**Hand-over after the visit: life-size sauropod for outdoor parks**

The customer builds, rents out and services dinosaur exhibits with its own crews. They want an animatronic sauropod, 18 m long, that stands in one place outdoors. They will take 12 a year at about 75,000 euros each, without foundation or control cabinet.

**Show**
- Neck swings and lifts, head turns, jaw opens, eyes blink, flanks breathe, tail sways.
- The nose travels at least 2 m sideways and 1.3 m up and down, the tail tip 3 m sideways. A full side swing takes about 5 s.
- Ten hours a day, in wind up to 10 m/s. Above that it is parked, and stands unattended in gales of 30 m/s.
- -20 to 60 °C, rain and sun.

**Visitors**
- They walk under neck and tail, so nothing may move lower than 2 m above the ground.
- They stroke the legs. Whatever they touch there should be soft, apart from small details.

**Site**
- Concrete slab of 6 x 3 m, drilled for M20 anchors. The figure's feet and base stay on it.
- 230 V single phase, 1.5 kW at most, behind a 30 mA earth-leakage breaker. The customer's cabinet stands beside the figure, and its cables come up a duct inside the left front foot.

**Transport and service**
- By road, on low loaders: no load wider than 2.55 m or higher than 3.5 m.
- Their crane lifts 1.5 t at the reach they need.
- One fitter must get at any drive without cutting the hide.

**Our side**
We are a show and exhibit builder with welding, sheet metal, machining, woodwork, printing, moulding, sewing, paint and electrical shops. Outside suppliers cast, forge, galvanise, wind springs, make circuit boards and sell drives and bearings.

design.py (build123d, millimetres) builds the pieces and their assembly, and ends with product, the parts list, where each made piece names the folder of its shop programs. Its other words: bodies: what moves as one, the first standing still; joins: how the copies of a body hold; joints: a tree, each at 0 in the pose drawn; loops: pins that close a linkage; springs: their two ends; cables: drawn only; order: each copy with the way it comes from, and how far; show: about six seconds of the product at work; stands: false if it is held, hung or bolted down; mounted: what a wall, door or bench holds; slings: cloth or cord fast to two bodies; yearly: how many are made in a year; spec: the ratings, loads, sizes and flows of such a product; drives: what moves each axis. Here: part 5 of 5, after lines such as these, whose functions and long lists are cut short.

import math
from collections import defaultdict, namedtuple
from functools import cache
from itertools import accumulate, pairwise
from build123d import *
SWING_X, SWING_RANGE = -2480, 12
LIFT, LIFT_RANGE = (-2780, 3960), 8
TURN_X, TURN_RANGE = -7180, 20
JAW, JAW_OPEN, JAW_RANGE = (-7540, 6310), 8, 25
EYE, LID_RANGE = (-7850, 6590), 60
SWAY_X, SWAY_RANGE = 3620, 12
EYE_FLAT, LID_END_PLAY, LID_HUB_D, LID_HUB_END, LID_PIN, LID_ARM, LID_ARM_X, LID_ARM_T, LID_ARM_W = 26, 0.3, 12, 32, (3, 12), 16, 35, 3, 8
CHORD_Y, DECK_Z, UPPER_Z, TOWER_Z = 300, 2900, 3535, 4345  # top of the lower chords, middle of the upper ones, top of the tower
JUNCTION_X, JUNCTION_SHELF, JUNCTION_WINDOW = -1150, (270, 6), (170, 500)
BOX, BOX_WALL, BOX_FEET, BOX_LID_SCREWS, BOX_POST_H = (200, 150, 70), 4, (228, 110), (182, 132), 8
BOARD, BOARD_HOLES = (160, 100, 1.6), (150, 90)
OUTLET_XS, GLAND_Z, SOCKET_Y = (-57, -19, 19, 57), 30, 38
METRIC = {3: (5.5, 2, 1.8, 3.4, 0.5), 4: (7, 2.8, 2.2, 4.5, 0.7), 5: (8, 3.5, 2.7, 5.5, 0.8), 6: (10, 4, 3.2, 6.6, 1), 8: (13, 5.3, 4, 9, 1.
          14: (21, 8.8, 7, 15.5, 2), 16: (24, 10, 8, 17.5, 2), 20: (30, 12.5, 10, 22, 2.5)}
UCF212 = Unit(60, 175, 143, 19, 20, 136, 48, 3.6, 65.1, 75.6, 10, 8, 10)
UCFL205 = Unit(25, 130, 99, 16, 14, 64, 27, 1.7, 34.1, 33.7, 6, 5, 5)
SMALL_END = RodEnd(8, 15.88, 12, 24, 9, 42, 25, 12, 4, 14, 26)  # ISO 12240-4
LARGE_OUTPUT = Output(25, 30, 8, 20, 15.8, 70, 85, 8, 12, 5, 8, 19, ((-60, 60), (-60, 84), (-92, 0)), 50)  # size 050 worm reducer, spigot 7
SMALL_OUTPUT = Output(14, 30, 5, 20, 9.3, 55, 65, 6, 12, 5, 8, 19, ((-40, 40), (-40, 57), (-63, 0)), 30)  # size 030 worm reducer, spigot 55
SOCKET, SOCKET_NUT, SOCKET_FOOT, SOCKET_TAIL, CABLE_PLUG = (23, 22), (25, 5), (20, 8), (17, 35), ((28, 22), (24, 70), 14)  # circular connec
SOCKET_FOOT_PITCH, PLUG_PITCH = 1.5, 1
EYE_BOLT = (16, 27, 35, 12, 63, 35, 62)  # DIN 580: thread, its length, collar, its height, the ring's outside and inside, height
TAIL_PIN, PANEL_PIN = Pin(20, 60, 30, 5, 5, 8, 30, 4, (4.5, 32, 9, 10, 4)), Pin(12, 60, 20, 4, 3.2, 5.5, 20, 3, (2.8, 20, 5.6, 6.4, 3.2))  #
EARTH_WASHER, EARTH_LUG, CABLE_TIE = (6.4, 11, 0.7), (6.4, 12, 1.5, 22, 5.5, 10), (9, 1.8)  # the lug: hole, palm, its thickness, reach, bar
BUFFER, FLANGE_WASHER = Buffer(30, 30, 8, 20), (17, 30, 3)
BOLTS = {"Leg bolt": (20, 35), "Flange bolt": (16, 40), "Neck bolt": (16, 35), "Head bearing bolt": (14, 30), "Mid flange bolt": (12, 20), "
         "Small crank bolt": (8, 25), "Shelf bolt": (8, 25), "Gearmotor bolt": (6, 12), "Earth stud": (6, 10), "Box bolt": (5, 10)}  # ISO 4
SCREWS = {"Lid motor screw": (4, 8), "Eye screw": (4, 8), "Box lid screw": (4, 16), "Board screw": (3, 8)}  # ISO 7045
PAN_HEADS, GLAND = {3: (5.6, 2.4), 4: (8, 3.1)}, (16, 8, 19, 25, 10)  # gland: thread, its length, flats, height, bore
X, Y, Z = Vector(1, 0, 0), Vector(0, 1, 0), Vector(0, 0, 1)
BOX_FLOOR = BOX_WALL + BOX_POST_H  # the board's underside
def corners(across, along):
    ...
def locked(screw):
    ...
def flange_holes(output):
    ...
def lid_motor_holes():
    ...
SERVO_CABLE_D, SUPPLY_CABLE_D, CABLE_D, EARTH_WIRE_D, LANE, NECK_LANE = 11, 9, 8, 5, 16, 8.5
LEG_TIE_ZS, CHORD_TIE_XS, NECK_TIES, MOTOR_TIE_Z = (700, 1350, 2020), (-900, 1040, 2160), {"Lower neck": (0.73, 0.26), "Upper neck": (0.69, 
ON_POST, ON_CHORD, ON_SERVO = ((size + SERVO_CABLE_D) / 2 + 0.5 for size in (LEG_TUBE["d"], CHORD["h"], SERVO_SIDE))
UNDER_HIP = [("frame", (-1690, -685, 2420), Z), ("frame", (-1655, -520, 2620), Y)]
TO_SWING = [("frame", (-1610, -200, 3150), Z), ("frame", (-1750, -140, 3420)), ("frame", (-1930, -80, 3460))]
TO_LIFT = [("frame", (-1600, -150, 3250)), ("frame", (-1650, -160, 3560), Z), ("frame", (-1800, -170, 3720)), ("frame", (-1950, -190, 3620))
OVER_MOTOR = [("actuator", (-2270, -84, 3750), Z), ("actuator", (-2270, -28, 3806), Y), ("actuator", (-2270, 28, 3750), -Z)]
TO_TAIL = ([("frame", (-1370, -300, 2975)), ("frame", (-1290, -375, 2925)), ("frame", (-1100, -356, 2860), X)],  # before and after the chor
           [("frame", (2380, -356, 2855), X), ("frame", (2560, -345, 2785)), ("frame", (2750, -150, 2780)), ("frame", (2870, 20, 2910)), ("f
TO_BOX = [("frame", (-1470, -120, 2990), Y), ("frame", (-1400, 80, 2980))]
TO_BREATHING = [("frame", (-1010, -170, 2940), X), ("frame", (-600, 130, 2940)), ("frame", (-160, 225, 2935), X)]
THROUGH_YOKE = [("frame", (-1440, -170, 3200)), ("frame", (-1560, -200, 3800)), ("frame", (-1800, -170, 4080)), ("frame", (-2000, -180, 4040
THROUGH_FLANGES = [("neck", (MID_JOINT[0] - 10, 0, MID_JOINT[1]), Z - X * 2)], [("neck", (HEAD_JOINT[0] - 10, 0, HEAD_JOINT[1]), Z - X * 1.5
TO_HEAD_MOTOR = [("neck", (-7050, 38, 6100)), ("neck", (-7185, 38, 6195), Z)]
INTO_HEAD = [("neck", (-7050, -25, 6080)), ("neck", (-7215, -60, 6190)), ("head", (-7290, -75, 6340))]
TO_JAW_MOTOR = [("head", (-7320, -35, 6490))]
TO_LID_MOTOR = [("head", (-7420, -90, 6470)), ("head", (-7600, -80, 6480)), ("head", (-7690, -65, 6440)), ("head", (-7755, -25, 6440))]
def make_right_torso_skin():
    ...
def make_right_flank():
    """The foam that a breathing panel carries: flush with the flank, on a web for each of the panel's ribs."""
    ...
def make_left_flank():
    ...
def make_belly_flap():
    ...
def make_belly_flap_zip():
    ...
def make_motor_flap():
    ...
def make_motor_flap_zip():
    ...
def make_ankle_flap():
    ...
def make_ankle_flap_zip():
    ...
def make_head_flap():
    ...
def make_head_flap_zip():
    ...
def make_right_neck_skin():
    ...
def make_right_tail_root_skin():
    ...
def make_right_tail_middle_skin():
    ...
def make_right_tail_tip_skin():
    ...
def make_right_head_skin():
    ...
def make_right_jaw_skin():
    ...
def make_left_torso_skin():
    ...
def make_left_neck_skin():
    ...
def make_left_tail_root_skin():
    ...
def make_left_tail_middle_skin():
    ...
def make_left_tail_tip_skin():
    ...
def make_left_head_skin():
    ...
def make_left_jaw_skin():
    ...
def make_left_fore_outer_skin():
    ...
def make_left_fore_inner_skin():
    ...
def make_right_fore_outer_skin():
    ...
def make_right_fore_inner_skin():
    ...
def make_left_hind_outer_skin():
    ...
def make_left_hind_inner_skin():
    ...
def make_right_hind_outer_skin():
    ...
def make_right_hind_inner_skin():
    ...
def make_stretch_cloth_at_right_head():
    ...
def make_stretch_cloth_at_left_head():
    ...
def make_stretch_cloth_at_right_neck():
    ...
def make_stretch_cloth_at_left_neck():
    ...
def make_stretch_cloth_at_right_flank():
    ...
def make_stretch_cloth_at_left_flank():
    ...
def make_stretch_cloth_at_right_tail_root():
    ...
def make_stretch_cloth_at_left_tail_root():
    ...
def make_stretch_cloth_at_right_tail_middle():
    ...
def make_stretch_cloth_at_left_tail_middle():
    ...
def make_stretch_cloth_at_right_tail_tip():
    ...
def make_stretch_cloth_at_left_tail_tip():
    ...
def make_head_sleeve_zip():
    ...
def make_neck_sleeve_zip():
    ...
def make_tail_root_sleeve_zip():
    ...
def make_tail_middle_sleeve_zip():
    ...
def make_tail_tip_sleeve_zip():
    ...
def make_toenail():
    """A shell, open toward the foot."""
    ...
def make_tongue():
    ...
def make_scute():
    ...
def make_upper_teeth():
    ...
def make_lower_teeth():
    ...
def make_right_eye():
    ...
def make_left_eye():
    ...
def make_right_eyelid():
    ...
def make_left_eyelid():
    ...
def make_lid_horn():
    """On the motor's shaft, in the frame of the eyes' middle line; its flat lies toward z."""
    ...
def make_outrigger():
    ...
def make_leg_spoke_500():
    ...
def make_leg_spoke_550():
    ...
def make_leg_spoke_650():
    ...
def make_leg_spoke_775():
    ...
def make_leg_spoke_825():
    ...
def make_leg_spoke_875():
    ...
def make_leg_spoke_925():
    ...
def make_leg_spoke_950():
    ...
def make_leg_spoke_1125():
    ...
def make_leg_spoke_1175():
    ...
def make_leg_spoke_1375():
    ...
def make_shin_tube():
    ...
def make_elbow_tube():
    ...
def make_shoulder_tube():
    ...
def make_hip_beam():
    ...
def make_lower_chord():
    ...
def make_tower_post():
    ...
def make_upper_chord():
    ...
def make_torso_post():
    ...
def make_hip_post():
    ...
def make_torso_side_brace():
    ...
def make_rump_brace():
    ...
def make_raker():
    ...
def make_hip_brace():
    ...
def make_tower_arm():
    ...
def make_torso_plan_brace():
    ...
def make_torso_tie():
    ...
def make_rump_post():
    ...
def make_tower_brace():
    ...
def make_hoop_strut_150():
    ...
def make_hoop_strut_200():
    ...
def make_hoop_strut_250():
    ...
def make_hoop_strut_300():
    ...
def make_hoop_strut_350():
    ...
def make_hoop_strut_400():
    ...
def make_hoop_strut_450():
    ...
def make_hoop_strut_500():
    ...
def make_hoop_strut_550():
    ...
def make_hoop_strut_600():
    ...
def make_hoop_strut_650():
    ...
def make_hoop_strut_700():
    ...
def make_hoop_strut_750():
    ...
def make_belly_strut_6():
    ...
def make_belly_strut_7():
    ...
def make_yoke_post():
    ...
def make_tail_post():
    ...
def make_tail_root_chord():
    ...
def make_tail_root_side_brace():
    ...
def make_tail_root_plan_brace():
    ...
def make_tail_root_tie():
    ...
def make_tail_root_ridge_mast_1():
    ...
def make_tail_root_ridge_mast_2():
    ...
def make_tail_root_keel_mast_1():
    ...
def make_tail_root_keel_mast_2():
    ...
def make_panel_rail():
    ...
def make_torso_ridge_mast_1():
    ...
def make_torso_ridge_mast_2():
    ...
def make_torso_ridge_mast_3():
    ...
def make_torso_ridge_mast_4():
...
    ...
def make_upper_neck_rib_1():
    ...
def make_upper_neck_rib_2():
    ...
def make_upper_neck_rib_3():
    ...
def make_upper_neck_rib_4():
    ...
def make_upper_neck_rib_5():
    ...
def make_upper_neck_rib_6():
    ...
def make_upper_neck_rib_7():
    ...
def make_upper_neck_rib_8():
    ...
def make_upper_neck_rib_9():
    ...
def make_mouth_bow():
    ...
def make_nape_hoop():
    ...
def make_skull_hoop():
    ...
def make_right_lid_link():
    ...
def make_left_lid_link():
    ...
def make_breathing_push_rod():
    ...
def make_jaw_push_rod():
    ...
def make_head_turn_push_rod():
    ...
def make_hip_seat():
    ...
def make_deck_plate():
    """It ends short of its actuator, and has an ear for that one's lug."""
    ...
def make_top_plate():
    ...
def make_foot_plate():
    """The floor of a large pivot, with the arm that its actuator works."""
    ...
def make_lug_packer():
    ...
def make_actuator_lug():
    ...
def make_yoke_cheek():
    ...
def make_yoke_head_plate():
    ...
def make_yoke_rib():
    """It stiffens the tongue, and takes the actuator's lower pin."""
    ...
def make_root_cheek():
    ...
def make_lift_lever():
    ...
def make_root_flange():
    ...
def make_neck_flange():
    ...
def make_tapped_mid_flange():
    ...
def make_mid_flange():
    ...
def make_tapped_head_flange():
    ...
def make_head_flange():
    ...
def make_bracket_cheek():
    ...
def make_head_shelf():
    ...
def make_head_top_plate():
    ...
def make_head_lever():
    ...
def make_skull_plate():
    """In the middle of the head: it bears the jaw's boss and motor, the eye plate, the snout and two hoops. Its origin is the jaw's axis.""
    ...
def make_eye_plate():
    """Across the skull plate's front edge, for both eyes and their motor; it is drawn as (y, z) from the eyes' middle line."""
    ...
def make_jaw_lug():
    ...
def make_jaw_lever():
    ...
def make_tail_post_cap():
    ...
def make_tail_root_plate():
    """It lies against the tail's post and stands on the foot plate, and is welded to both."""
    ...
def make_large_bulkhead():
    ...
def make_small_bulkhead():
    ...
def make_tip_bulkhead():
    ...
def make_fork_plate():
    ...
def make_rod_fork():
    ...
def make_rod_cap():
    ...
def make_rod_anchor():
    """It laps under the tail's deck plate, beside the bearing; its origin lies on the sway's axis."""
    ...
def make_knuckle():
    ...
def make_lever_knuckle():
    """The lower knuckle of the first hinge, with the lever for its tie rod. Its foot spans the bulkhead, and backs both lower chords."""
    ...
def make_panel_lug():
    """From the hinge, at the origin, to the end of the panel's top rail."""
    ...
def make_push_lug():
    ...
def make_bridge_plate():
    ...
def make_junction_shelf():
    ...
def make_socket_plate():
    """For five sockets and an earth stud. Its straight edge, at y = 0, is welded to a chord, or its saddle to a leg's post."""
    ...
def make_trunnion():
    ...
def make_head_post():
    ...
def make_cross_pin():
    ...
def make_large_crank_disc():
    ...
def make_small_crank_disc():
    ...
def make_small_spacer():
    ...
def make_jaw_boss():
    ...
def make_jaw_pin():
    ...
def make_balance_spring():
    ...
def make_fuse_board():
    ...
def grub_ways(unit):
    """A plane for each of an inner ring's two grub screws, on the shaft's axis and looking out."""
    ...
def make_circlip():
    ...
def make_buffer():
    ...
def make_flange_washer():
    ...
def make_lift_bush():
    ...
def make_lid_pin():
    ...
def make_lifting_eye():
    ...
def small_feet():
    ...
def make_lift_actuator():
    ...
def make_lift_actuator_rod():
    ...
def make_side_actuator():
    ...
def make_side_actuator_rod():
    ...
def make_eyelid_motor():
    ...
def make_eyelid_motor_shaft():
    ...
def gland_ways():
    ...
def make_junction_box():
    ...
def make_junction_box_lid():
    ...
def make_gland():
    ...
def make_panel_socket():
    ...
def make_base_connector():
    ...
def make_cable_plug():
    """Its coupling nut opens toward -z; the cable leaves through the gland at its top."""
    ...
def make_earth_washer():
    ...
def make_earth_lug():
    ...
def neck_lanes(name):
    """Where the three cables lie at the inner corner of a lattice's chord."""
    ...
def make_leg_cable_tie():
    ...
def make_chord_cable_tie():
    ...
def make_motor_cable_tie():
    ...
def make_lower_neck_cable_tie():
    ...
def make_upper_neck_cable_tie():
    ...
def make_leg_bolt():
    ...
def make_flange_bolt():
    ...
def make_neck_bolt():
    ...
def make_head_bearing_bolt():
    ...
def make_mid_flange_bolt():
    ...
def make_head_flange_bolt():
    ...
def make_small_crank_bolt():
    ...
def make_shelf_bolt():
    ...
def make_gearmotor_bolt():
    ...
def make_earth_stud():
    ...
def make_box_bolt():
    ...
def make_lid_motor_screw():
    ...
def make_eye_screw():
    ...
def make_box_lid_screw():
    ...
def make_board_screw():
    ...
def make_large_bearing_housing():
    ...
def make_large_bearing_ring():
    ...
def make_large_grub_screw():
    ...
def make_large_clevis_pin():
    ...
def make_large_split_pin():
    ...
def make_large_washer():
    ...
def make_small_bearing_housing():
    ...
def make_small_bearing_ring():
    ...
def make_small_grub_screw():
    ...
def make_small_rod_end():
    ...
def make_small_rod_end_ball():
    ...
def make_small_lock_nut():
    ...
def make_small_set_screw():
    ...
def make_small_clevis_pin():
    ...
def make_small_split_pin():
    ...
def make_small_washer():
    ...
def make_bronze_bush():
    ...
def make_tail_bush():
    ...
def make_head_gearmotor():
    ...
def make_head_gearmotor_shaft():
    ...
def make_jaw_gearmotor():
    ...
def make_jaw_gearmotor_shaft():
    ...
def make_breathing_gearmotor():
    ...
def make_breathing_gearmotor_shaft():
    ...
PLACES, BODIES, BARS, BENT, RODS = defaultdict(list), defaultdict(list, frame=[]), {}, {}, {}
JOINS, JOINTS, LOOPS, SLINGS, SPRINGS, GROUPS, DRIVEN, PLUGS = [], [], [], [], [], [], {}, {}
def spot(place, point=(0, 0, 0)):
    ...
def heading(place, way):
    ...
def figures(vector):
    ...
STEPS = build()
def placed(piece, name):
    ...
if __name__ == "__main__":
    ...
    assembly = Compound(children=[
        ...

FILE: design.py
        *placed(make_socket_plate(), "Socket plate"),  # Socket plate
        *placed(make_base_connector(), "Base connector"),  # Base connector
        *placed(make_earth_washer(), "Earth washer"),  # Earth washer
        *placed(make_earth_lug(), "Earth lug"),  # Earth lug
        *placed(make_earth_stud(), "Earth stud"),  # Earth stud
        *placed(make_leg_cable_tie(), "Leg cable tie"),  # Leg cable tie
        *placed(make_leg_bolt(), "Leg bolt, thread lock"),  # Leg bolt, thread lock
        *placed(make_shin_tube(), "Shin tube"),  # Shin tube
        *placed(make_elbow_tube(), "Elbow tube"),  # Elbow tube
        *placed(make_shoulder_tube(), "Shoulder tube"),  # Shoulder tube
        *placed(make_leg_spoke_875(), "Leg spoke 875"),  # Leg spoke 875
        *placed(make_right_fore_hoop_1(), "Right fore hoop 1"),  # Right fore hoop 1
        *placed(make_right_fore_hoop_2(), "Right fore hoop 2"),  # Right fore hoop 2
        *placed(make_right_fore_hoop_3(), "Right fore hoop 3"),  # Right fore hoop 3
        *placed(make_right_fore_hoop_4(), "Right fore hoop 4"),  # Right fore hoop 4
        *placed(make_right_fore_hoop_5(), "Right fore hoop 5"),  # Right fore hoop 5
        *placed(make_leg_spoke_550(), "Leg spoke 550"),  # Leg spoke 550
        *placed(make_leg_spoke_650(), "Leg spoke 650"),  # Leg spoke 650
        *placed(make_leg_spoke_825(), "Leg spoke 825"),  # Leg spoke 825
        *placed(make_leg_spoke_950(), "Leg spoke 950"),  # Leg spoke 950
        *placed(make_leg_spoke_1175(), "Leg spoke 1175"),  # Leg spoke 1175
        *placed(make_left_hind_hoop_1(), "Left hind hoop 1"),  # Left hind hoop 1
        *placed(make_left_hind_hoop_2(), "Left hind hoop 2"),  # Left hind hoop 2
        *placed(make_left_hind_hoop_3(), "Left hind hoop 3"),  # Left hind hoop 3
        *placed(make_left_hind_hoop_4(), "Left hind hoop 4"),  # Left hind hoop 4
        *placed(make_left_hind_hoop_5(), "Left hind hoop 5"),  # Left hind hoop 5
        *placed(make_leg_spoke_775(), "Leg spoke 775"),  # Leg spoke 775
        *placed(make_leg_spoke_925(), "Leg spoke 925"),  # Leg spoke 925
        *placed(make_leg_spoke_1125(), "Leg spoke 1125"),  # Leg spoke 1125
        *placed(make_leg_spoke_1375(), "Leg spoke 1375"),  # Leg spoke 1375
        *placed(make_right_hind_hoop_1(), "Right hind hoop 1"),  # Right hind hoop 1
        *placed(make_right_hind_hoop_2(), "Right hind hoop 2"),  # Right hind hoop 2
        *placed(make_right_hind_hoop_3(), "Right hind hoop 3"),  # Right hind hoop 3
        *placed(make_right_hind_hoop_4(), "Right hind hoop 4"),  # Right hind hoop 4
        *placed(make_right_hind_hoop_5(), "Right hind hoop 5"),  # Right hind hoop 5
        *placed(make_leg_spoke_500(), "Leg spoke 500"),  # Leg spoke 500
        *placed(make_left_fore_inner_skin(), "Left fore inner skin"),  # Left fore inner skin
        *placed(make_toenail(), "Toenail"),  # Toenail
        *placed(make_right_fore_inner_skin(), "Right fore inner skin"),  # Right fore inner skin
        *placed(make_left_hind_inner_skin(), "Left hind inner skin"),  # Left hind inner skin
        *placed(make_right_hind_inner_skin(), "Right hind inner skin"),  # Right hind inner skin
        *placed(make_ankle_flap_zip(), "Ankle flap zip"),  # Ankle flap zip
        *placed(make_ankle_flap(), "Ankle flap"),  # Ankle flap
        *placed(make_hip_beam(), "Hip beam"),  # Hip beam
        *placed(make_lower_chord(), "Lower chord"),  # Lower chord
        *placed(make_hip_seat(), "Hip seat"),  # Hip seat
        *placed(make_tower_post(), "Tower post"),  # Tower post
        *placed(make_upper_chord(), "Upper chord"),  # Upper chord
        *placed(make_torso_post(), "Torso post"),  # Torso post
        *placed(make_hip_post(), "Hip post"),  # Hip post
        *placed(make_torso_side_brace(), "Torso side brace"),  # Torso side brace
        *placed(make_rump_brace(), "Rump brace"),  # Rump brace
        *placed(make_raker(), "Raker"),  # Raker
        *placed(make_hip_brace(), "Hip brace"),  # Hip brace
        *placed(make_tower_arm(), "Tower arm"),  # Tower arm
        *placed(make_torso_plan_brace(), "Torso plan brace"),  # Torso plan brace
        *placed(make_torso_tie(), "Torso tie"),  # Torso tie
        *placed(make_outrigger(), "Outrigger"),  # Outrigger
        *placed(make_deck_plate(), "Deck plate"),  # Deck plate
        *placed(make_lug_packer(), "Lug packer"),  # Lug packer
        *placed(make_top_plate(), "Top plate"),  # Top plate
        *placed(make_actuator_lug(), "Actuator lug"),  # Actuator lug
        *placed(make_rump_post(), "Rump post"),  # Rump post
        *placed(make_tower_brace(), "Tower brace"),  # Tower brace
        *placed(make_junction_shelf(), "Junction shelf"),  # Junction shelf
        *placed(make_bridge_plate(), "Bridge plate"),  # Bridge plate
        *placed(make_rod_anchor(), "Rod anchor"),  # Rod anchor
        *placed(make_hoop_strut_400(), "Hoop strut 400"),  # Hoop strut 400
        *placed(make_hoop_strut_200(), "Hoop strut 200"),  # Hoop strut 200
        *placed(make_hoop_strut_450(), "Hoop strut 450"),  # Hoop strut 450
        *placed(make_hoop_strut_550(), "Hoop strut 550"),  # Hoop strut 550
        *placed(make_hoop_strut_600(), "Hoop strut 600"),  # Hoop strut 600
        *placed(make_hoop_strut_700(), "Hoop strut 700"),  # Hoop strut 700
        *placed(make_hoop_strut_650(), "Hoop strut 650"),  # Hoop strut 650
        *placed(make_belly_strut_6(), "Belly strut 6"),  # Belly strut 6
        *placed(make_belly_strut_7(), "Belly strut 7"),  # Belly strut 7
        *placed(make_hoop_strut_750(), "Hoop strut 750"),  # Hoop strut 750
        *placed(make_hoop_strut_500(), "Hoop strut 500"),  # Hoop strut 500
        *placed(make_hoop_strut_350(), "Hoop strut 350"),  # Hoop strut 350
        *placed(make_hoop_strut_300(), "Hoop strut 300"),  # Hoop strut 300
        *placed(make_hoop_strut_250(), "Hoop strut 250"),  # Hoop strut 250
        *placed(make_hoop_strut_150(), "Hoop strut 150"),  # Hoop strut 150
        *placed(make_tail_bush(), "Tail bush"),  # Tail bush
        *placed(make_lifting_eye(), "Lifting eye"),  # Lifting eye
        *placed(make_panel_socket(), "Panel socket"),  # Panel socket
        *placed(make_foot_plate(), "Foot plate"),  # Foot plate
        *placed(make_trunnion(), "Trunnion"),  # Trunnion
        *placed(make_yoke_rib(), "Yoke rib"),  # Yoke rib
        *placed(make_yoke_cheek(), "Yoke cheek"),  # Yoke cheek
        *placed(make_yoke_post(), "Yoke post"),  # Yoke post
        *placed(make_yoke_head_plate(), "Yoke head plate"),  # Yoke head plate
        *placed(make_lift_bush(), "Lift bush"),  # Lift bush
        *placed(make_side_actuator(), "Side actuator"),  # Side actuator
        *placed(make_side_actuator_rod(), "Side actuator rod"),  # Side actuator rod
        *placed(make_large_clevis_pin(), "Large clevis pin"),  # Large clevis pin
        *placed(make_large_washer(), "Large washer"),  # Large washer
        *placed(make_large_split_pin(), "Large split pin"),  # Large split pin
        *placed(make_large_bearing_housing(), "Large bearing housing"),  # Large bearing housing
        *placed(make_large_bearing_ring(), "Large bearing ring"),  # Large bearing ring
        *placed(make_flange_washer(), "Flange washer"),  # Flange washer
        *placed(make_flange_bolt(), "Flange bolt, thread lock"),  # Flange bolt, thread lock
        *placed(make_large_grub_screw(), "Large grub screw"),  # Large grub screw
        *placed(make_root_flange(), "Root flange"),  # Root flange
        *placed(make_lift_lever(), "Lift lever"),  # Lift lever
        *placed(make_root_cheek(), "Root cheek"),  # Root cheek
        *placed(make_buffer(), "Buffer"),  # Buffer
        *placed(make_lift_actuator(), "Lift actuator"),  # Lift actuator
        *placed(make_lift_actuator_rod(), "Lift actuator rod"),  # Lift actuator rod
        *placed(make_cross_pin(), "Cross pin"),  # Cross pin
        *placed(make_circlip(), "Circlip"),  # Circlip
        *placed(make_balance_spring(), "Balance spring"),  # Balance spring
        *placed(make_motor_cable_tie(), "Motor cable tie"),  # Motor cable tie
        *placed(make_tail_post(), "Tail post"),  # Tail post
        *placed(make_tail_post_cap(), "Tail post cap"),  # Tail post cap
        *placed(make_tail_root_plate(), "Tail root plate"),  # Tail root plate
        *placed(make_tail_root_chord(), "Tail root chord"),  # Tail root chord
        *placed(make_tail_root_side_brace(), "Tail root side brace"),  # Tail root side brace
        *placed(make_tail_root_plan_brace(), "Tail root plan brace"),  # Tail root plan brace
        *placed(make_tail_root_tie(), "Tail root tie"),  # Tail root tie
        *placed(make_large_bulkhead(), "Large bulkhead"),  # Large bulkhead
        *placed(make_fork_plate(), "Fork plate"),  # Fork plate
        *placed(make_knuckle(), "Knuckle"),  # Knuckle
        *placed(make_tail_root_ridge_mast_1(), "Tail root ridge mast 1"),  # Tail root ridge mast 1
        *placed(make_tail_root_ridge_mast_2(), "Tail root ridge mast 2"),  # Tail root ridge mast 2
        *placed(make_tail_root_ridge(), "Tail root ridge"),  # Tail root ridge
        *placed(make_tail_root_keel_mast_1(), "Tail root keel mast 1"),  # Tail root keel mast 1
        *placed(make_tail_root_keel_mast_2(), "Tail root keel mast 2"),  # Tail root keel mast 2
        *placed(make_tail_root_keel(), "Tail root keel"),  # Tail root keel
        *placed(make_tail_root_rib_1(), "Tail root rib 1"),  # Tail root rib 1
        *placed(make_tail_root_rib_2(), "Tail root rib 2"),  # Tail root rib 2
        *placed(make_tail_root_rib_3(), "Tail root rib 3"),  # Tail root rib 3
        *placed(make_tail_root_rib_4(), "Tail root rib 4"),  # Tail root rib 4
        *placed(make_tail_root_rib_5(), "Tail root rib 5"),  # Tail root rib 5
        *placed(make_tail_root_rib_6(), "Tail root rib 6"),  # Tail root rib 6
        *placed(make_breathing_gearmotor(), "Breathing gearmotor"),  # Breathing gearmotor
        *placed(make_breathing_gearmotor_shaft(), "Breathing gearmotor shaft"),  # Breathing gearmotor shaft
        *placed(make_gearmotor_bolt(), "Gearmotor bolt, thread lock"),  # Gearmotor bolt, thread lock
        *placed(make_panel_rib(), "Panel rib"),  # Panel rib
        *placed(make_panel_rail(), "Panel rail"),  # Panel rail
        *placed(make_push_lug(), "Push lug"),  # Push lug
        *placed(make_panel_lug(), "Panel lug"),  # Panel lug
        *placed(make_bronze_bush(), "Bronze bush"),  # Bronze bush
        *placed(make_small_clevis_pin(), "Small clevis pin"),  # Small clevis pin
        *placed(make_small_washer(), "Small washer"),  # Small washer
        *placed(make_small_split_pin(), "Small split pin"),  # Small split pin
        *placed(make_small_crank_disc(), "Small crank disc"),  # Small crank disc
        *placed(make_small_set_screw(), "Small set screw, thread lock"),  # Small set screw, thread lock
        *placed(make_breathing_push_rod(), "Breathing push rod"),  # Breathing push rod
        *placed(make_small_lock_nut(), "Small lock nut"),  # Small lock nut
        *placed(make_small_rod_end(), "Small rod end"),  # Small rod end
        *placed(make_small_rod_end_ball(), "Small rod end ball"),  # Small rod end ball
        *placed(make_small_spacer(), "Small spacer"),  # Small spacer
        *placed(make_small_crank_bolt(), "Small crank bolt, thread lock"),  # Small crank bolt, thread lock
        *placed(make_junction_box(), "Junction box"),  # Junction box
        *placed(make_box_bolt(), "Box bolt"),  # Box bolt
        *placed(make_fuse_board(), "Fuse board"),  # Fuse board
        *placed(make_board_screw(), "Board screw"),  # Board screw
        *placed(make_gland(), "Gland"),  # Gland
        *placed(make_junction_box_lid(), "Junction box lid"),  # Junction box lid
        *placed(make_box_lid_screw(), "Box lid screw"),  # Box lid screw
        *placed(make_torso_ridge_mast_1(), "Torso ridge mast 1"),  # Torso ridge mast 1
        *placed(make_torso_ridge_mast_2(), "Torso ridge mast 2"),  # Torso ridge mast 2
        *placed(make_torso_ridge_mast_3(), "Torso ridge mast 3"),  # Torso ridge mast 3
        *placed(make_torso_ridge_mast_4(), "Torso ridge mast 4"),  # Torso ridge mast 4
        *placed(make_torso_ridge_mast_5(), "Torso ridge mast 5"),  # Torso ridge mast 5
        *placed(make_torso_ridge_mast_6(), "Torso ridge mast 6"),  # Torso ridge mast 6
        *placed(make_torso_ridge_mast_7(), "Torso ridge mast 7"),  # Torso ridge mast 7
        *placed(make_torso_front_ridge(), "Torso front ridge"),  # Torso front ridge
        *placed(make_torso_rear_ridge(), "Torso rear ridge"),  # Torso rear ridge
        *placed(make_torso_keel_mast_1(), "Torso keel mast 1"),  # Torso keel mast 1
        *placed(make_torso_keel_mast_2(), "Torso keel mast 2"),  # Torso keel mast 2

        *placed(make_torso_keel_mast_3(), "Torso keel mast 3"),  # Torso keel mast 3
        *placed(make_torso_keel_mast_4(), "Torso keel mast 4"),  # Torso keel mast 4
        *placed(make_torso_keel_mast_5(), "Torso keel mast 5"),  # Torso keel mast 5
        *placed(make_torso_keel_mast_6(), "Torso keel mast 6"),  # Torso keel mast 6
        *placed(make_torso_keel_mast_7(), "Torso keel mast 7"),  # Torso keel mast 7
        *placed(make_torso_front_keel(), "Torso front keel"),  # Torso front keel
        *placed(make_torso_rear_keel(), "Torso rear keel"),  # Torso rear keel
        *placed(make_torso_rib_1(), "Torso rib 1"),  # Torso rib 1
        *placed(make_torso_rib_2(), "Torso rib 2"),  # Torso rib 2
        *placed(make_torso_rib_3(), "Torso rib 3"),  # Torso rib 3
        *placed(make_torso_rib_4(), "Torso rib 4"),  # Torso rib 4
        *placed(make_torso_rib_5(), "Torso rib 5"),  # Torso rib 5
        *placed(make_torso_back_rib_6(), "Torso back rib 6"),  # Torso back rib 6
        *placed(make_torso_belly_rib_6(), "Torso belly rib 6"),  # Torso belly rib 6
        *placed(make_torso_back_rib_7(), "Torso back rib 7"),  # Torso back rib 7
        *placed(make_torso_belly_rib_7(), "Torso belly rib 7"),  # Torso belly rib 7
        *placed(make_torso_rib_8(), "Torso rib 8"),  # Torso rib 8
        *placed(make_torso_rib_9(), "Torso rib 9"),  # Torso rib 9
        *placed(make_torso_rib_10(), "Torso rib 10"),  # Torso rib 10
        *placed(make_torso_rib_11(), "Torso rib 11"),  # Torso rib 11
        *placed(make_torso_rib_12(), "Torso rib 12"),  # Torso rib 12
        *placed(make_torso_rib_13(), "Torso rib 13"),  # Torso rib 13
        *placed(make_torso_rib_14(), "Torso rib 14"),  # Torso rib 14
        *placed(make_torso_rib_15(), "Torso rib 15"),  # Torso rib 15
        *placed(make_chord_cable_tie(), "Chord cable tie"),  # Chord cable tie
        *placed(make_stretch_cloth_at_right_flank(), "Stretch cloth at right flank"),  # Stretch cloth at right flank
        *placed(make_stretch_cloth_at_left_flank(), "Stretch cloth at left flank"),  # Stretch cloth at left flank
        *placed(make_stretch_cloth_at_right_head(), "Stretch cloth at right head"),  # Stretch cloth at right head
        *placed(make_stretch_cloth_at_left_head(), "Stretch cloth at left head"),  # Stretch cloth at left head
        *placed(make_stretch_cloth_at_right_neck(), "Stretch cloth at right neck"),  # Stretch cloth at right neck
        *placed(make_stretch_cloth_at_left_neck(), "Stretch cloth at left neck"),  # Stretch cloth at left neck
        *placed(make_stretch_cloth_at_right_tail_root(), "Stretch cloth at right tail root"),  # Stretch cloth at right tail root
        *placed(make_stretch_cloth_at_left_tail_root(), "Stretch cloth at left tail root"),  # Stretch cloth at left tail root
        *placed(make_stretch_cloth_at_right_tail_middle(), "Stretch cloth at right tail middle"),  # Stretch cloth at right tail middle
        *placed(make_stretch_cloth_at_left_tail_middle(), "Stretch cloth at left tail middle"),  # Stretch cloth at left tail middle
        *placed(make_stretch_cloth_at_right_tail_tip(), "Stretch cloth at right tail tip"),  # Stretch cloth at right tail tip
        *placed(make_stretch_cloth_at_left_tail_tip(), "Stretch cloth at left tail tip"),  # Stretch cloth at left tail tip
        *placed(make_right_torso_skin(), "Right torso skin"),  # Right torso skin
        *placed(make_left_torso_skin(), "Left torso skin"),  # Left torso skin
        *placed(make_belly_flap_zip(), "Belly flap zip"),  # Belly flap zip
        *placed(make_belly_flap(), "Belly flap"),  # Belly flap
        *placed(make_motor_flap_zip(), "Motor flap zip"),  # Motor flap zip
        *placed(make_motor_flap(), "Motor flap"),  # Motor flap
        *placed(make_right_flank(), "Right flank"),  # Right flank
        *placed(make_left_flank(), "Left flank"),  # Left flank
        *placed(make_cable_plug(), "Cable plug"),  # Cable plug
        *placed(make_small_bulkhead(), "Small bulkhead"),  # Small bulkhead
        *placed(make_lever_knuckle(), "Lever knuckle"),  # Lever knuckle
        *placed(make_tail_middle_chord(), "Tail middle chord"),  # Tail middle chord
        *placed(make_tail_middle_side_brace(), "Tail middle side brace"),  # Tail middle side brace
        *placed(make_tail_middle_plan_brace(), "Tail middle plan brace"),  # Tail middle plan brace
        *placed(make_tail_middle_tie(), "Tail middle tie"),  # Tail middle tie
        *placed(make_tail_middle_ridge_mast_1(), "Tail middle ridge mast 1"),  # Tail middle ridge mast 1
        *placed(make_tail_middle_ridge_mast_2(), "Tail middle ridge mast 2"),  # Tail middle ridge mast 2
        *placed(make_tail_middle_ridge(), "Tail middle ridge"),  # Tail middle ridge
        *placed(make_tail_middle_keel_mast_1(), "Tail middle keel mast 1"),  # Tail middle keel mast 1
        *placed(make_tail_middle_keel_mast_2(), "Tail middle keel mast 2"),  # Tail middle keel mast 2
        *placed(make_tail_middle_keel(), "Tail middle keel"),  # Tail middle keel
        *placed(make_tail_middle_rib_1(), "Tail middle rib 1"),  # Tail middle rib 1
        *placed(make_tail_middle_rib_2(), "Tail middle rib 2"),  # Tail middle rib 2
        *placed(make_tail_middle_rib_3(), "Tail middle rib 3"),  # Tail middle rib 3
        *placed(make_tail_middle_rib_4(), "Tail middle rib 4"),  # Tail middle rib 4
        *placed(make_tail_middle_rib_5(), "Tail middle rib 5"),  # Tail middle rib 5
        *placed(make_tail_middle_rib_6(), "Tail middle rib 6"),  # Tail middle rib 6
        *placed(make_middle_tie_rod(), "Middle tie rod"),  # Middle tie rod
        *placed(make_rod_cap(), "Rod cap"),  # Rod cap
        *placed(make_rod_fork(), "Rod fork"),  # Rod fork
        *placed(make_tip_bulkhead(), "Tip bulkhead"),  # Tip bulkhead
        *placed(make_tail_tip_spine(), "Tail tip spine"),  # Tail tip spine
        *placed(make_tail_tip_ridge_mast_1(), "Tail tip ridge mast 1"),  # Tail tip ridge mast 1
        *placed(make_tail_tip_ridge_mast_2(), "Tail tip ridge mast 2"),  # Tail tip ridge mast 2
        *placed(make_tail_tip_ridge(), "Tail tip ridge"),  # Tail tip ridge
        *placed(make_tail_tip_keel_mast_1(), "Tail tip keel mast 1"),  # Tail tip keel mast 1
        *placed(make_tail_tip_keel_mast_2(), "Tail tip keel mast 2"),  # Tail tip keel mast 2
        *placed(make_tail_tip_keel(), "Tail tip keel"),  # Tail tip keel
        *placed(make_tail_tip_rib_1(), "Tail tip rib 1"),  # Tail tip rib 1
        *placed(make_tail_tip_rib_2(), "Tail tip rib 2"),  # Tail tip rib 2
        *placed(make_tail_tip_rib_3(), "Tail tip rib 3"),  # Tail tip rib 3
        *placed(make_tail_tip_rib_4(), "Tail tip rib 4"),  # Tail tip rib 4
        *placed(make_tail_tip_rib_5(), "Tail tip rib 5"),  # Tail tip rib 5
        *placed(make_tail_tip_rib_6(), "Tail tip rib 6"),  # Tail tip rib 6
        *placed(make_tail_tip_rib_7(), "Tail tip rib 7"),  # Tail tip rib 7
        *placed(make_tail_tip_rib_8(), "Tail tip rib 8"),  # Tail tip rib 8
        *placed(make_tail_tip_rib_9(), "Tail tip rib 9"),  # Tail tip rib 9
        *placed(make_last_tie_rod(), "Last tie rod"),  # Last tie rod
        *placed(make_tapped_mid_flange(), "Tapped mid flange"),  # Tapped mid flange
        *placed(make_lower_neck_chord(), "Lower neck chord"),  # Lower neck chord
        *placed(make_lower_neck_side_brace(), "Lower neck side brace"),  # Lower neck side brace
        *placed(make_lower_neck_plan_brace(), "Lower neck plan brace"),  # Lower neck plan brace
        *placed(make_lower_neck_tie(), "Lower neck tie"),  # Lower neck tie
        *placed(make_neck_flange(), "Neck flange"),  # Neck flange
        *placed(make_lower_neck_ridge_mast_1(), "Lower neck ridge mast 1"),  # Lower neck ridge mast 1
        *placed(make_lower_neck_ridge_mast_2(), "Lower neck ridge mast 2"),  # Lower neck ridge mast 2
        *placed(make_lower_neck_ridge(), "Lower neck ridge"),  # Lower neck ridge
        *placed(make_lower_neck_keel_mast_1(), "Lower neck keel mast 1"),  # Lower neck keel mast 1
        *placed(make_lower_neck_keel_mast_2(), "Lower neck keel mast 2"),  # Lower neck keel mast 2
        *placed(make_lower_neck_keel(), "Lower neck keel"),  # Lower neck keel
        *placed(make_lower_neck_rib_1(), "Lower neck rib 1"),  # Lower neck rib 1
        *placed(make_lower_neck_rib_2(), "Lower neck rib 2"),  # Lower neck rib 2
        *placed(make_lower_neck_rib_3(), "Lower neck rib 3"),  # Lower neck rib 3
        *placed(make_lower_neck_rib_4(), "Lower neck rib 4"),  # Lower neck rib 4
        *placed(make_lower_neck_rib_5(), "Lower neck rib 5"),  # Lower neck rib 5
        *placed(make_lower_neck_rib_6(), "Lower neck rib 6"),  # Lower neck rib 6
        *placed(make_lower_neck_rib_7(), "Lower neck rib 7"),  # Lower neck rib 7
        *placed(make_lower_neck_rib_8(), "Lower neck rib 8"),  # Lower neck rib 8
        *placed(make_tapped_head_flange(), "Tapped head flange"),  # Tapped head flange
        *placed(make_upper_neck_chord(), "Upper neck chord"),  # Upper neck chord
        *placed(make_upper_neck_side_brace(), "Upper neck side brace"),  # Upper neck side brace
        *placed(make_upper_neck_plan_brace(), "Upper neck plan brace"),  # Upper neck plan brace
        *placed(make_upper_neck_tie(), "Upper neck tie"),  # Upper neck tie
        *placed(make_mid_flange(), "Mid flange"),  # Mid flange
        *placed(make_upper_neck_ridge_mast_1(), "Upper neck ridge mast 1"),  # Upper neck ridge mast 1
        *placed(make_upper_neck_ridge_mast_2(), "Upper neck ridge mast 2"),  # Upper neck ridge mast 2
        *placed(make_upper_neck_ridge(), "Upper neck ridge"),  # Upper neck ridge
        *placed(make_upper_neck_keel_mast_1(), "Upper neck keel mast 1"),  # Upper neck keel mast 1
        *placed(make_upper_neck_keel_mast_2(), "Upper neck keel mast 2"),  # Upper neck keel mast 2
        *placed(make_upper_neck_keel(), "Upper neck keel"),  # Upper neck keel
        *placed(make_upper_neck_rib_1(), "Upper neck rib 1"),  # Upper neck rib 1
        *placed(make_upper_neck_rib_2(), "Upper neck rib 2"),  # Upper neck rib 2
        *placed(make_upper_neck_rib_3(), "Upper neck rib 3"),  # Upper neck rib 3
        *placed(make_upper_neck_rib_4(), "Upper neck rib 4"),  # Upper neck rib 4
        *placed(make_upper_neck_rib_5(), "Upper neck rib 5"),  # Upper neck rib 5
        *placed(make_upper_neck_rib_6(), "Upper neck rib 6"),  # Upper neck rib 6
        *placed(make_upper_neck_rib_7(), "Upper neck rib 7"),  # Upper neck rib 7
        *placed(make_upper_neck_rib_8(), "Upper neck rib 8"),  # Upper neck rib 8
        *placed(make_upper_neck_rib_9(), "Upper neck rib 9"),  # Upper neck rib 9
        *placed(make_mid_flange_bolt(), "Mid flange bolt, thread lock"),  # Mid flange bolt, thread lock
        *placed(make_head_flange(), "Head flange"),  # Head flange
        *placed(make_bracket_cheek(), "Bracket cheek"),  # Bracket cheek
        *placed(make_head_shelf(), "Head shelf"),  # Head shelf
        *placed(make_head_mast(), "Head mast"),  # Head mast
        *placed(make_head_top_plate(), "Head top plate"),  # Head top plate
        *placed(make_head_post(), "Head post"),  # Head post
        *placed(make_head_lever(), "Head lever"),  # Head lever
        *placed(make_skull_plate(), "Skull plate"),  # Skull plate
        *placed(make_skull_beam(), "Skull beam"),  # Skull beam
        *placed(make_jaw_boss(), "Jaw boss"),  # Jaw boss
        *placed(make_snout_bar(), "Snout bar"),  # Snout bar
        *placed(make_mouth_bow(), "Mouth bow"),  # Mouth bow
        *placed(make_nape_hoop(), "Nape hoop"),  # Nape hoop
        *placed(make_skull_hoop(), "Skull hoop"),  # Skull hoop
        *placed(make_eye_plate(), "Eye plate"),  # Eye plate
        *placed(make_jaw_lug(), "Jaw lug"),  # Jaw lug
        *placed(make_jaw_lever(), "Jaw lever"),  # Jaw lever
        *placed(make_jaw_pin(), "Jaw pin"),  # Jaw pin
        *placed(make_jaw_gearmotor(), "Jaw gearmotor"),  # Jaw gearmotor
        *placed(make_jaw_gearmotor_shaft(), "Jaw gearmotor shaft"),  # Jaw gearmotor shaft
        *placed(make_jaw_push_rod(), "Jaw push rod"),  # Jaw push rod
        *placed(make_eyelid_motor(), "Eyelid motor"),  # Eyelid motor
        *placed(make_eyelid_motor_shaft(), "Eyelid motor shaft"),  # Eyelid motor shaft
        *placed(make_lid_motor_screw(), "Lid motor screw, thread lock"),  # Lid motor screw, thread lock
        *placed(make_lid_horn(), "Lid horn"),  # Lid horn
        *placed(make_right_eye(), "Right eye"),  # Right eye
        *placed(make_right_eyelid(), "Right eyelid"),  # Right eyelid
        *placed(make_lid_pin(), "Lid pin"),  # Lid pin
        *placed(make_eye_screw(), "Eye screw"),  # Eye screw
        *placed(make_right_lid_link(), "Right lid link"),  # Right lid link
        *placed(make_left_eye(), "Left eye"),  # Left eye
        *placed(make_left_eyelid(), "Left eyelid"),  # Left eyelid
        *placed(make_left_lid_link(), "Left lid link"),  # Left lid link
        *placed(make_small_bearing_housing(), "Small bearing housing"),  # Small bearing housing
        *placed(make_small_bearing_ring(), "Small bearing ring"),  # Small bearing ring
        *placed(make_head_bearing_bolt(), "Head bearing bolt, thread lock"),  # Head bearing bolt, thread lock
        *placed(make_small_grub_screw(), "Small grub screw"),  # Small grub screw
        *placed(make_head_gearmotor(), "Head gearmotor"),  # Head gearmotor
        *placed(make_head_gearmotor_shaft(), "Head gearmotor shaft"),  # Head gearmotor shaft
        *placed(make_shelf_bolt(), "Shelf bolt, thread lock"),  # Shelf bolt, thread lock
        *placed(make_large_crank_disc(), "Large crank disc"),  # Large crank disc
        *placed(make_head_turn_push_rod(), "Head turn push rod"),  # Head turn push rod
        *placed(make_head_flange_bolt(), "Head flange bolt, thread lock"),  # Head flange bolt, thread lock
        *placed(make_lower_neck_cable_tie(), "Lower neck cable tie"),  # Lower neck cable tie
        *placed(make_upper_neck_cable_tie(), "Upper neck cable tie"),  # Upper neck cable tie
        *placed(make_neck_bolt(), "Neck bolt, thread lock"),  # Neck bolt, thread lock
        *placed(make_right_tail_root_skin(), "Right tail root skin"),  # Right tail root skin
        *placed(make_left_tail_root_skin(), "Left tail root skin"),  # Left tail root skin
        *placed(make_right_tail_middle_skin(), "Right tail middle skin"),  # Right tail middle skin
        *placed(make_left_tail_middle_skin(), "Left tail middle skin"),  # Left tail middle skin
        *placed(make_right_tail_tip_skin(), "Right tail tip skin"),  # Right tail tip skin
        *placed(make_left_tail_tip_skin(), "Left tail tip skin"),  # Left tail tip skin
        *placed(make_right_neck_skin(), "Right neck skin"),  # Right neck skin
        *placed(make_left_neck_skin(), "Left neck skin"),  # Left neck skin
        *placed(make_right_head_skin(), "Right head skin"),  # Right head skin
        *placed(make_left_head_skin(), "Left head skin"),  # Left head skin
        *placed(make_right_jaw_skin(), "Right jaw skin"),  # Right jaw skin
        *placed(make_left_jaw_skin(), "Left jaw skin"),  # Left jaw skin
        *placed(make_tongue(), "Tongue"),  # Tongue
        *placed(make_lower_teeth(), "Lower teeth"),  # Lower teeth
        *placed(make_upper_teeth(), "Upper teeth"),  # Upper teeth
        *placed(make_head_flap_zip(), "Head flap zip"),  # Head flap zip
        *placed(make_head_flap(), "Head flap"),  # Head flap
        *placed(make_head_sleeve_zip(), "Head sleeve zip"),  # Head sleeve zip
        *placed(make_neck_sleeve_zip(), "Neck sleeve zip"),  # Neck sleeve zip
        *placed(make_tail_root_sleeve_zip(), "Tail root sleeve zip"),  # Tail root sleeve zip
        *placed(make_tail_middle_sleeve_zip(), "Tail middle sleeve zip"),  # Tail middle sleeve zip
        *placed(make_tail_tip_sleeve_zip(), "Tail tip sleeve zip"),  # Tail tip sleeve zip
        *placed(make_left_fore_outer_skin(), "Left fore outer skin"),  # Left fore outer skin
        *placed(make_scute(), "Scute"),  # Scute
        *placed(make_right_fore_outer_skin(), "Right fore outer skin"),  # Right fore outer skin
        *placed(make_left_hind_outer_skin(), "Left hind outer skin"),  # Left hind outer skin
        *placed(make_right_hind_outer_skin(), "Right hind outer skin"),  # Right hind outer skin
    ])

PAINTED = {"material": "mild steel S235", "finish": "#3d4140 paint"}
ZINCED = {"material": "steel C45", "finish": "zinc steel"}
HIDE = {"material": "foam", "finish": "#6f7a72 rubber"}
MADE = {
    **{name: HIDE for name in PLACES if name.endswith((" skin", " flap")) or name in ("Right flank", "Left flank")},
    **{name: {**HIDE, "material": "fabric"} for name in PLACES if "cloth" in name},
    **dict.fromkeys([*RODS, "Large crank disc", "Small crank disc", "Small spacer", "Jaw pin", "Pilot pin"], ZINCED),
    **dict.fromkeys(["Right lid link", "Left lid link"], {"material": "stainless steel 304", "finish": "bright steel"}),
    "Cross pin": {"material": "stainless steel 303", "finish": "bright steel"},
    "Balance spring": {"material": "spring steel", "finish": "black paint"},
    **dict.fromkeys(["Upper teeth", "Lower teeth"], {"material": "ASA", "finish": "#d8d0b8 plastic"}),
    "Scute": {"material": "foam", "finish": "#2b302d rubber"},
    "Toenail": {"material": "melamine", "finish": "#45483f plastic"},
    **dict.fromkeys(["Right eye", "Left eye"], {"material": "resin", "finish": "#2a1c10 plastic"}),
    **dict.fromkeys(["Right eyelid", "Left eyelid", "Lid horn"], {"material": "PA12", "finish": "#6f7a72 plastic"}),
    "Tongue": {"material": "foam", "finish": "#8a4444 rubber"},
    "Fuse board": {"material": "FR4", "finish": "green"},
}


def thread(d, start, end, male=False, pitch=None):
    return {"male": male, "d": d, "pitch": pitch or METRIC[d][4], "from": figures(Vector(start)), "to": figures(Vector(end))}


def tapped(d, points, depth, z=0):
    return [thread(d, (*point, z), (*point, z - depth)) for point in points]


def unit(name, *parts):
    """The parts of one bought unit: (piece, material, finish, grams, threads)."""
    return {piece: {"bought": name, "material": material, "finish": finish, "grams": grams, **({"threads": threads} if threads else {})} for piece, material, finish, grams, threads in parts}


def bearing_unit(size, name, sizes, grams):
    grubs = [thread(sizes.grub, way.origin + way.z_dir * sizes.rim / 2, way.origin + way.z_dir * sizes.bore / 2) for way in grub_ways(sizes)]
    return {**unit(name, (f"{size} bearing housing", "cast iron", "green paint", grams[0], []), (f"{size} bearing ring", "bearing steel 100Cr6", "bright steel", grams[1], grubs)),
            f"{size} grub screw": {"bought": f"ISO4026 M{sizes.grub}x{sizes.grub_l}"}}


def linkage_parts(size, end, kilonewtons, grams, output):
    stud = [thread(end.d, (0, 0, -end.length), (0, 0, end.thread - end.length), True)]
    return {**unit(f"rod end M{end.d}, male, right-hand, bore {end.d}, {kilonewtons} kN", (f"{size} rod end", "zinc steel", "zinc steel", grams[0], stud), (f"{size} rod end ball", "bearing steel", "chrome", grams[1], [])),
            f"{size} lock nut": {"bought": f"ISO4035 M{end.d}"}, locked(f"{size} set screw"): {"bought": f"ISO4026 M{output.grub}x{output.grub_l}"}}


def pin_parts(size, pin, grams):
    return {**unit(f"clevis pin ISO2341 B {pin.d} x {pin.length}, {pin.hole} mm cross hole, zinc-plated", (f"{size} clevis pin", "free-cutting steel", "zinc steel", grams[0], [])),
            **unit(f"opened split pin ISO1234 {pin.hole} x {pin.split[1]}, in {pin.d} mm pin, zinc-plated steel", (f"{size} split pin", "mild steel", "zinc steel", grams[1], [])),
            **unit(f"clevis pin washer ISO8738 {pin.d} x {pin.washer_d} x {pin.washer_t}, zinc-plated", (f"{size} washer", "steel", "zinc steel", grams[2], []))}


def gearmotor(piece, name, output, grams, feet=()):
    depth = output.tapped
    threads = tapped(output.screw, flange_holes(output), depth) + [thread(output.screw, foot, Vector(foot) - Y * depth) for foot in feet]
    return unit(name, (piece, "aluminium", "#2f5f8f paint", grams[0], threads), (f"{piece} shaft", "steel", "steel", grams[1], []))


BOX_THREADS = [*tapped(3, corners(*BOARD_HOLES), BOX_POST_H, BOX_FLOOR), *tapped(4, corners(*BOX_LID_SCREWS), 14, BOX[2]),
               *(thread(GLAND[0], way.origin, way.origin - way.z_dir * BOX_WALL, pitch=1.5) for way in gland_ways())]
SOCKET_THREAD = thread(SOCKET_FOOT[0], (0, 0, 0), (0, 0, -SOCKET_FOOT[1]), True, SOCKET_FOOT_PITCH)
BOUGHT = {
    **{locked(name): {"bought": f"ISO4017 M{d}x{length}"} for name, (d, length) in BOLTS.items()},
    **{locked(name): {"bought": f"ISO7045 M{d}x{length}"} for name, (d, length) in SCREWS.items()},
    **bearing_unit("Large", "sealed ball bearing in a square flange, type UCF212, shaft 60, four bolts 143 apart", UCF212, (3825, 675)),
    **bearing_unit("Small", "sealed ball bearing in an oval flange, type UCFL205, shaft 25, two bolts 99 apart", UCFL205, (535, 86)),
    **linkage_parts("Small", SMALL_END, 10, (22, 10), SMALL_OUTPUT),
    **pin_parts("Large", TAIL_PIN, (173, 5.7, 12)),
    **pin_parts("Small", PANEL_PIN, (61, 1.4, 4.6)),
    **unit("linear actuator 3 kN, stroke 200, 44 mm/s, self-locking lead screw Tr36x6 that holds 40 kN, two clevises for 20 mm pins, servo motor 230 V 400 W with absolute encoder, end switches, IP65",
           ("Side actuator", "aluminium", "#2f5f8f paint", 11500, []), ("Side actuator rod", "stainless steel", "steel", 3500, [])),
    **gearmotor("Head gearmotor", "brushless worm gear motor 24 V 60 W with driver and absolute encoder, size 050, 450:1, 34 N m, holds 150 N m, 6.7 rpm, IP65", LARGE_OUTPUT, (4300, 550)),
    **gearmotor("Jaw gearmotor", "brushless worm gear motor 24 V 30 W with driver and absolute encoder, 200:1, 8 N m, 15 rpm, IP65", SMALL_OUTPUT, (1750, 130)),
    **gearmotor("Breathing gearmotor", "brushless worm gear motor 24 V 60 W with driver and absolute encoder, 300:1, 23 N m, 10 rpm, two shafts, IP65", SMALL_OUTPUT, (2000, 160), small_feet()),
    **unit("linear actuator 10 kN, stroke 200, 25 mm/s, ball screw, servo motor 230 V 400 W with brake and absolute encoder, end switches, bushed eyes, IP65",
           ("Lift actuator", "aluminium", "#2f5f8f paint", 8500, []), ("Lift actuator rod", "stainless steel", "steel", 2500, [])),
    **unit("worm gear motor 24 V 30 rpm, 1.8 N m, 58 x 40, flatted 8 mm shaft, with absolute encoder",
           ("Eyelid motor", "zinc alloy", "zinc alloy", 390, tapped(4, lid_motor_holes(), 6)), ("Eyelid motor shaft", "steel", "steel", 19, [])),
    **unit("flanged sintered bush 12 x 18 x 12, flange 24 x 3", ("Bronze bush", "sintered bronze", "bronze", 15, [])),
    **unit("flanged composite bush 20 x 23 x 11.5, flange 30", ("Tail bush", "steel", "bronze", 12, [])),
    **unit("shaft circlip DIN 471 25 x 1.2, groove 23.9 x 1.3", ("Circlip", "spring steel", "blackened spring steel", 1.8, [])),
    **unit("rubber buffer 30 x 30, stud M8 x 20", ("Buffer", "rubber CR", "black rubber", 40, [thread(BUFFER.stud, (0, 0, 0), (0, 0, -BUFFER.stud_l), True)])),
    **unit("flanged composite bush 25 x 28 x 11.5, flange 35", ("Lift bush", "steel", "bronze", 15, [])),
    **unit("eye bolt DIN580 M16, 700 kg, zinc-plated", ("Lifting eye", "forged steel C15E", "zinc steel", 273, [thread(EYE_BOLT[0], (0, 0, 0), (0, 0, -EYE_BOLT[1]), True)])),
    **unit("junction box 200 x 150 x 74 with lid, gasket and vent, IP66", ("Junction box", "PC", "light grey plastic", 420, BOX_THREADS), ("Junction box lid", "PC", "light grey plastic", 140, [])),
    **unit("circular panel connector M23, keyed for its own cable, 500 V 16 A with leading earth, thread M20 x 1.5, gland for 7 to 12 mm, IP67",
           ("Panel socket", "nickel-plated brass", "nickel", 70, [SOCKET_THREAD, thread(SOCKET[0], (0, 0, SOCKET[1]), (0, 0, SOCKET[1] - CABLE_PLUG[2]), True, PLUG_PITCH)])),
    **unit("circular power inlet M23 with pin contacts, keyed for its own cable, 500 V 16 A with leading earth, thread M20 x 1.5, gland for 7 to 12 mm, IP67",
           ("Base connector", "nickel-plated brass", "nickel", 70, [SOCKET_THREAD])),
    **unit("circular cable plug M23, keyed for its own socket, 500 V 16 A, gland for 7 to 12 mm, IP67", ("Cable plug", "nickel-plated brass", "nickel", 130, [thread(SOCKET[0], (0, 0, 0), (0, 0, CABLE_PLUG[2]), pitch=PLUG_PITCH)])),
    **{name: {"bought": "rainproof coil zip no. 10 by the metre, with slider", "material": "fabric", "finish": "#6f7a72 rubber", "grams": 60} for name in PLACES if name.endswith(" zip")},
    **unit("serrated lock washer DIN 6798 A 6.4", ("Earth washer", "spring steel", "zinc steel", 0.4, [])),
    **unit("crimp lug for the earth wire, hole 6.4", ("Earth lug", "copper, tinned", "tin", 2.5, [])),
    **{name: {"bought": "weatherproof nylon strap 9 wide, with ratchet head, cut to length", "material": "PA6", "finish": "black plastic", "grams": 7} for name in PLACES if name.endswith("cable tie")},
    "Flange washer": {"bought": f"ISO7089 M{BOLTS['Flange bolt'][0]}"},
    "Lid pin": {"bought": f"ISO2338 {LID_PIN[0]}x{LID_PIN[1]}"},
    "Gland": {"bought": f"GLAND M{GLAND[0]}"},
}


def drive(joint, rated, peak, speed, **words):
    return {"joint": joint, "by": DRIVEN[joint], "rated": rated, "peak": peak, "speed": speed, **words}


def cable(d, finish, *points):
    """points: (body, place), or (body, place, way) where the cable has to run a certain way."""
    places = [Vector(point[1]) for point in points]
    ways = [point[2] if len(point) > 2 else (places[k] - places[k - 1]).normalized() + (places[k + 1] - places[k]).normalized() for k, point in enumerate(points)]
    return {"d": d, "finish": finish, "through": [[point[0], figures(place), figures(way.normalized())] for point, place, way in zip(points, places, ways)]}


def laid(route, shift):
    """A cable's own lane along a route that several share."""
    return [(body, Vector(place) + shift, *way) for body, place, *way in route]


def into_plug(name, body):
    return [(body, PLUGS[name].position, heading(PLUGS[name], -Z))]


def tied(piece, body, lane, way):
    """Through all ties of a kind, at a place in their plane."""
    return [(body, spot(tie, lane), heading(tie, way)) for tie in PLACES[piece]]


def at_socket(name, k, body, plug=False):
    """Where a cable leaves a socket's tail, or a plug's."""
    seat = PLUGS[name][k]
    return body, spot(seat, (0, 0, SOCKET[1] - CABLE_PLUG[2] + CABLE_PLUG[1][1] if plug else -SOCKET_TAIL[1])), heading(seat, Z if plug else -Z)


def backward(*route):
    return [(body, place, -way) for body, place, way in route[::-1]]


def up_the_leg(lane):
    """Up the left foreleg's post, and in under the hip."""
    return [*tied("Leg cable tie", "frame", (ON_POST, -lane * LANE), Z), *laid(UNDER_HIP, (X - Y).normalized() * lane * LANE)]


def leg_cable(lane):
    return [at_socket("foot", lane + 2, "frame"), *up_the_leg(lane), *backward(at_socket("hip", lane + 2, "frame", plug=True))]


def from_hip(lane):
    return at_socket("hip", lane + 2, "frame")


def in_box(k):
    """From a socket of the fuse board out through the gland in front of it."""
    gland = Pos(JUNCTION_X, 0, DECK_Z + JUNCTION_SHELF[1]) * gland_ways()[k].location
    return [("frame", spot(gland, (0, 0, far)), heading(gland, Z)) for far in (SOCKET_Y - BOX[1] / 2, GLAND[3] + 10)]


def feed(lane, k):
    out = backward(*in_box(k))
    return [from_hip(lane), *laid(TO_BOX, Vector(1, 1, 1) * lane * LANE), ("frame", out[0][1] + Vector(-50, 50 + lane * LANE, lane * LANE), X), *out]


def through_yoke(k):
    """From an outlet to the neck's root flange, with a slack bight for swing and lift."""
    outlet = in_box(k)
    return [*outlet, ("frame", outlet[1][1] + Vector(-60, -45 - k * LANE, 30 + k * LANE), Z - X * 2), *laid(THROUGH_YOKE, Y * (1 - k) * NECK_LANE), *backward(at_socket("neck", k, "neck"))]


def up_the_neck(k):
    """From a plug along a chord of each lattice."""
    route = [at_socket("neck", k, "neck", plug=True)]
    for name, flange in zip(NECK_TIES, THROUGH_FLANGES):
        route += [*tied(f"{name} cable tie", "neck", neck_lanes(name)[2 - k], -Z), *laid(flange, Y * (1 - k) * NECK_LANE)]
    return route


def earth_wire():
    foot, hip = (("frame", spot(lug, (EARTH_LUG[3], 0, (EARTH_LUG[2] + EARTH_LUG[4]) / 2)), heading(lug, X)) for lug in PLACES["Earth lug"])
    return [foot, ("frame", foot[1] + foot[2] * 40 + Z * 50, Z), *up_the_leg(3), ("frame", hip[1] + hip[2] * 50 - Z * 70, Z), *backward(hip)]


# Supply rails, all from the control box beside the figure, behind a 30 mA earth-leakage breaker. Its stop button drops the contactor that feeds them, and
# its wind switch parks the figure above 10 m/s, first the neck and then the tail, as no more than two servos may run at once:
# - three servo drives, 230 V, 2.8 A each and 8.5 A at peak: a hybrid cable (4 x 0.75 mm2 with the earth, and three thin pairs) each to the swing, the lift and
#   the tail actuator, with their end switches. The encoders are absolute, so nothing is homed
# - the lift actuator's brake, 24 V, 0.3 A: from its drive's brake output through one of those pairs; it shuts without power. The lead screws and worms lock themselves and need none
# - a power supply, 24 V, 7 A and 12 A at peak: 2 x 2.5 mm2 to the fuse board, and from its fuses 2 x 1 mm2 and a CAN pair each to the drivers and encoders
#   in the head gearmotor (2.5 A, fuse 5 A), the jaw gearmotor (1.3 A, fuse 3 A) and the breathing gearmotor (2.5 A, fuse 5 A)
# - the eyelid motor, 0.4 A, fuse 2 A: from the fuse board's DRV8871 bridge, with four cores for its encoder (5 V and RS-485)
# - signals, 5 V, 0.1 A: four pairs to the fuse board, for CAN, the bridge's two inputs and the eyelids' encoder
# - earth: 6 mm2 from a stud of its own at the foot's sockets, which takes the site's earth too, to one in the torso
LEG_CABLES = {-2: (SERVO_CABLE_D, "orange rubber"), -1: (SERVO_CABLE_D, "orange rubber"), 0: (SUPPLY_CABLE_D, "black rubber"), 1: (CABLE_D, "grey rubber"), 2: (SERVO_CABLE_D, "orange rubber")}
CABLES = [
    *(cable(*kind, *leg_cable(lane)) for lane, kind in LEG_CABLES.items()),
    cable(*LEG_CABLES[-2], from_hip(-2), *TO_SWING, *into_plug("neck swing", "neck swing actuator")),
    cable(*LEG_CABLES[-1], from_hip(-1), *TO_LIFT, *tied("Motor cable tie", "actuator", (0, -ON_SERVO), Z), *OVER_MOTOR, *into_plug("neck lift", "actuator")),
    cable(*LEG_CABLES[2], from_hip(2), *TO_TAIL[0], *tied("Chord cable tie", "frame", (0, -ON_CHORD), Z), *TO_TAIL[1], *into_plug("tail sway", "tail sway actuator")),
    cable(*LEG_CABLES[0], *feed(0, 4)),
    cable(*LEG_CABLES[1], *feed(1, 5)),
    *(cable(CABLE_D, "black rubber", *through_yoke(k)) for k in range(3)),
    cable(CABLE_D, "black rubber", *up_the_neck(0), *TO_HEAD_MOTOR, *into_plug("head turn", "neck")),
    cable(CABLE_D, "black rubber", *up_the_neck(1), *laid(INTO_HEAD, Y * LANE / 2), *TO_JAW_MOTOR, *into_plug("jaw", "head")),
    cable(CABLE_D, "black rubber", *up_the_neck(2), *laid(INTO_HEAD, Y * -LANE / 2), *TO_LID_MOTOR, *into_plug("eyelids", "head")),
    cable(CABLE_D, "black rubber", *in_box(3), *TO_BREATHING, *into_plug("breathing", "frame")),
    cable(EARTH_WIRE_D, "green rubber", *earth_wire()),
]

product = {
    "name": "Animatronic sauropod, 18 m",
    "yearly": 12,
    "pieces": {name: BOUGHT.get(name) or {"folder": name.lower().replace(" ", "_"), **MADE.get(name, PAINTED)} for name in PLACES},
    "bodies": dict(BODIES),
    "joins": JOINS,
    "joints": JOINTS,
    "loops": LOOPS,
    "slings": SLINGS,
    "springs": SPRINGS,
    "drives": [drive("neck swing", 1350, 2700, 5.6), drive("neck lift", 6000, 7500, 2.4, brake=True), drive("head turn", 85, 150, 15), drive("jaw", 22, 40, 25),
               drive("eyelids", 1.8, 2.5, 120), drive("breathing", 23, 40, 60), drive("tail sway", 1350, 2700, 5.6)],
    "cables": CABLES,
    "order": [*GROUPS, *STEPS],
    "show": [
        {"move": {"neck swing": SWING_RANGE - 1, "neck lift": -LIFT_RANGE / 2, "head turn": TURN_RANGE - 1, "jaw": -JAW_OPEN, "tail sway": SWAY_RANGE - 1, "breathing": 180}, "seconds": 3},
        {"move": {"eyelids": LID_RANGE}, "seconds": 0.5},
        {"move": {"eyelids": 0, "jaw": JAW_RANGE - JAW_OPEN}, "seconds": 1},
        {"move": {"neck swing": -SWING_RANGE / 2, "neck lift": LIFT_RANGE / 2, "head turn": 1 - TURN_RANGE, "jaw": 0, "tail sway": 1 - SWAY_RANGE, "breathing": 360}, "seconds": 4},
    ],
    "stands": False,
    # An M20 anchor in the foundation holds each of these plates; the anchors belong to the site and are not drawn
    "mounted": [f"Anchor plate-{k + 1}" for k in range(len(PLACES["Anchor plate"]))],
    "spec": {"grams": 2_400_000, "size": [18150, None, 6840], "volts": 230, "watts": 1500, "use": "outdoor", "celsius": [-20, 60]},
}
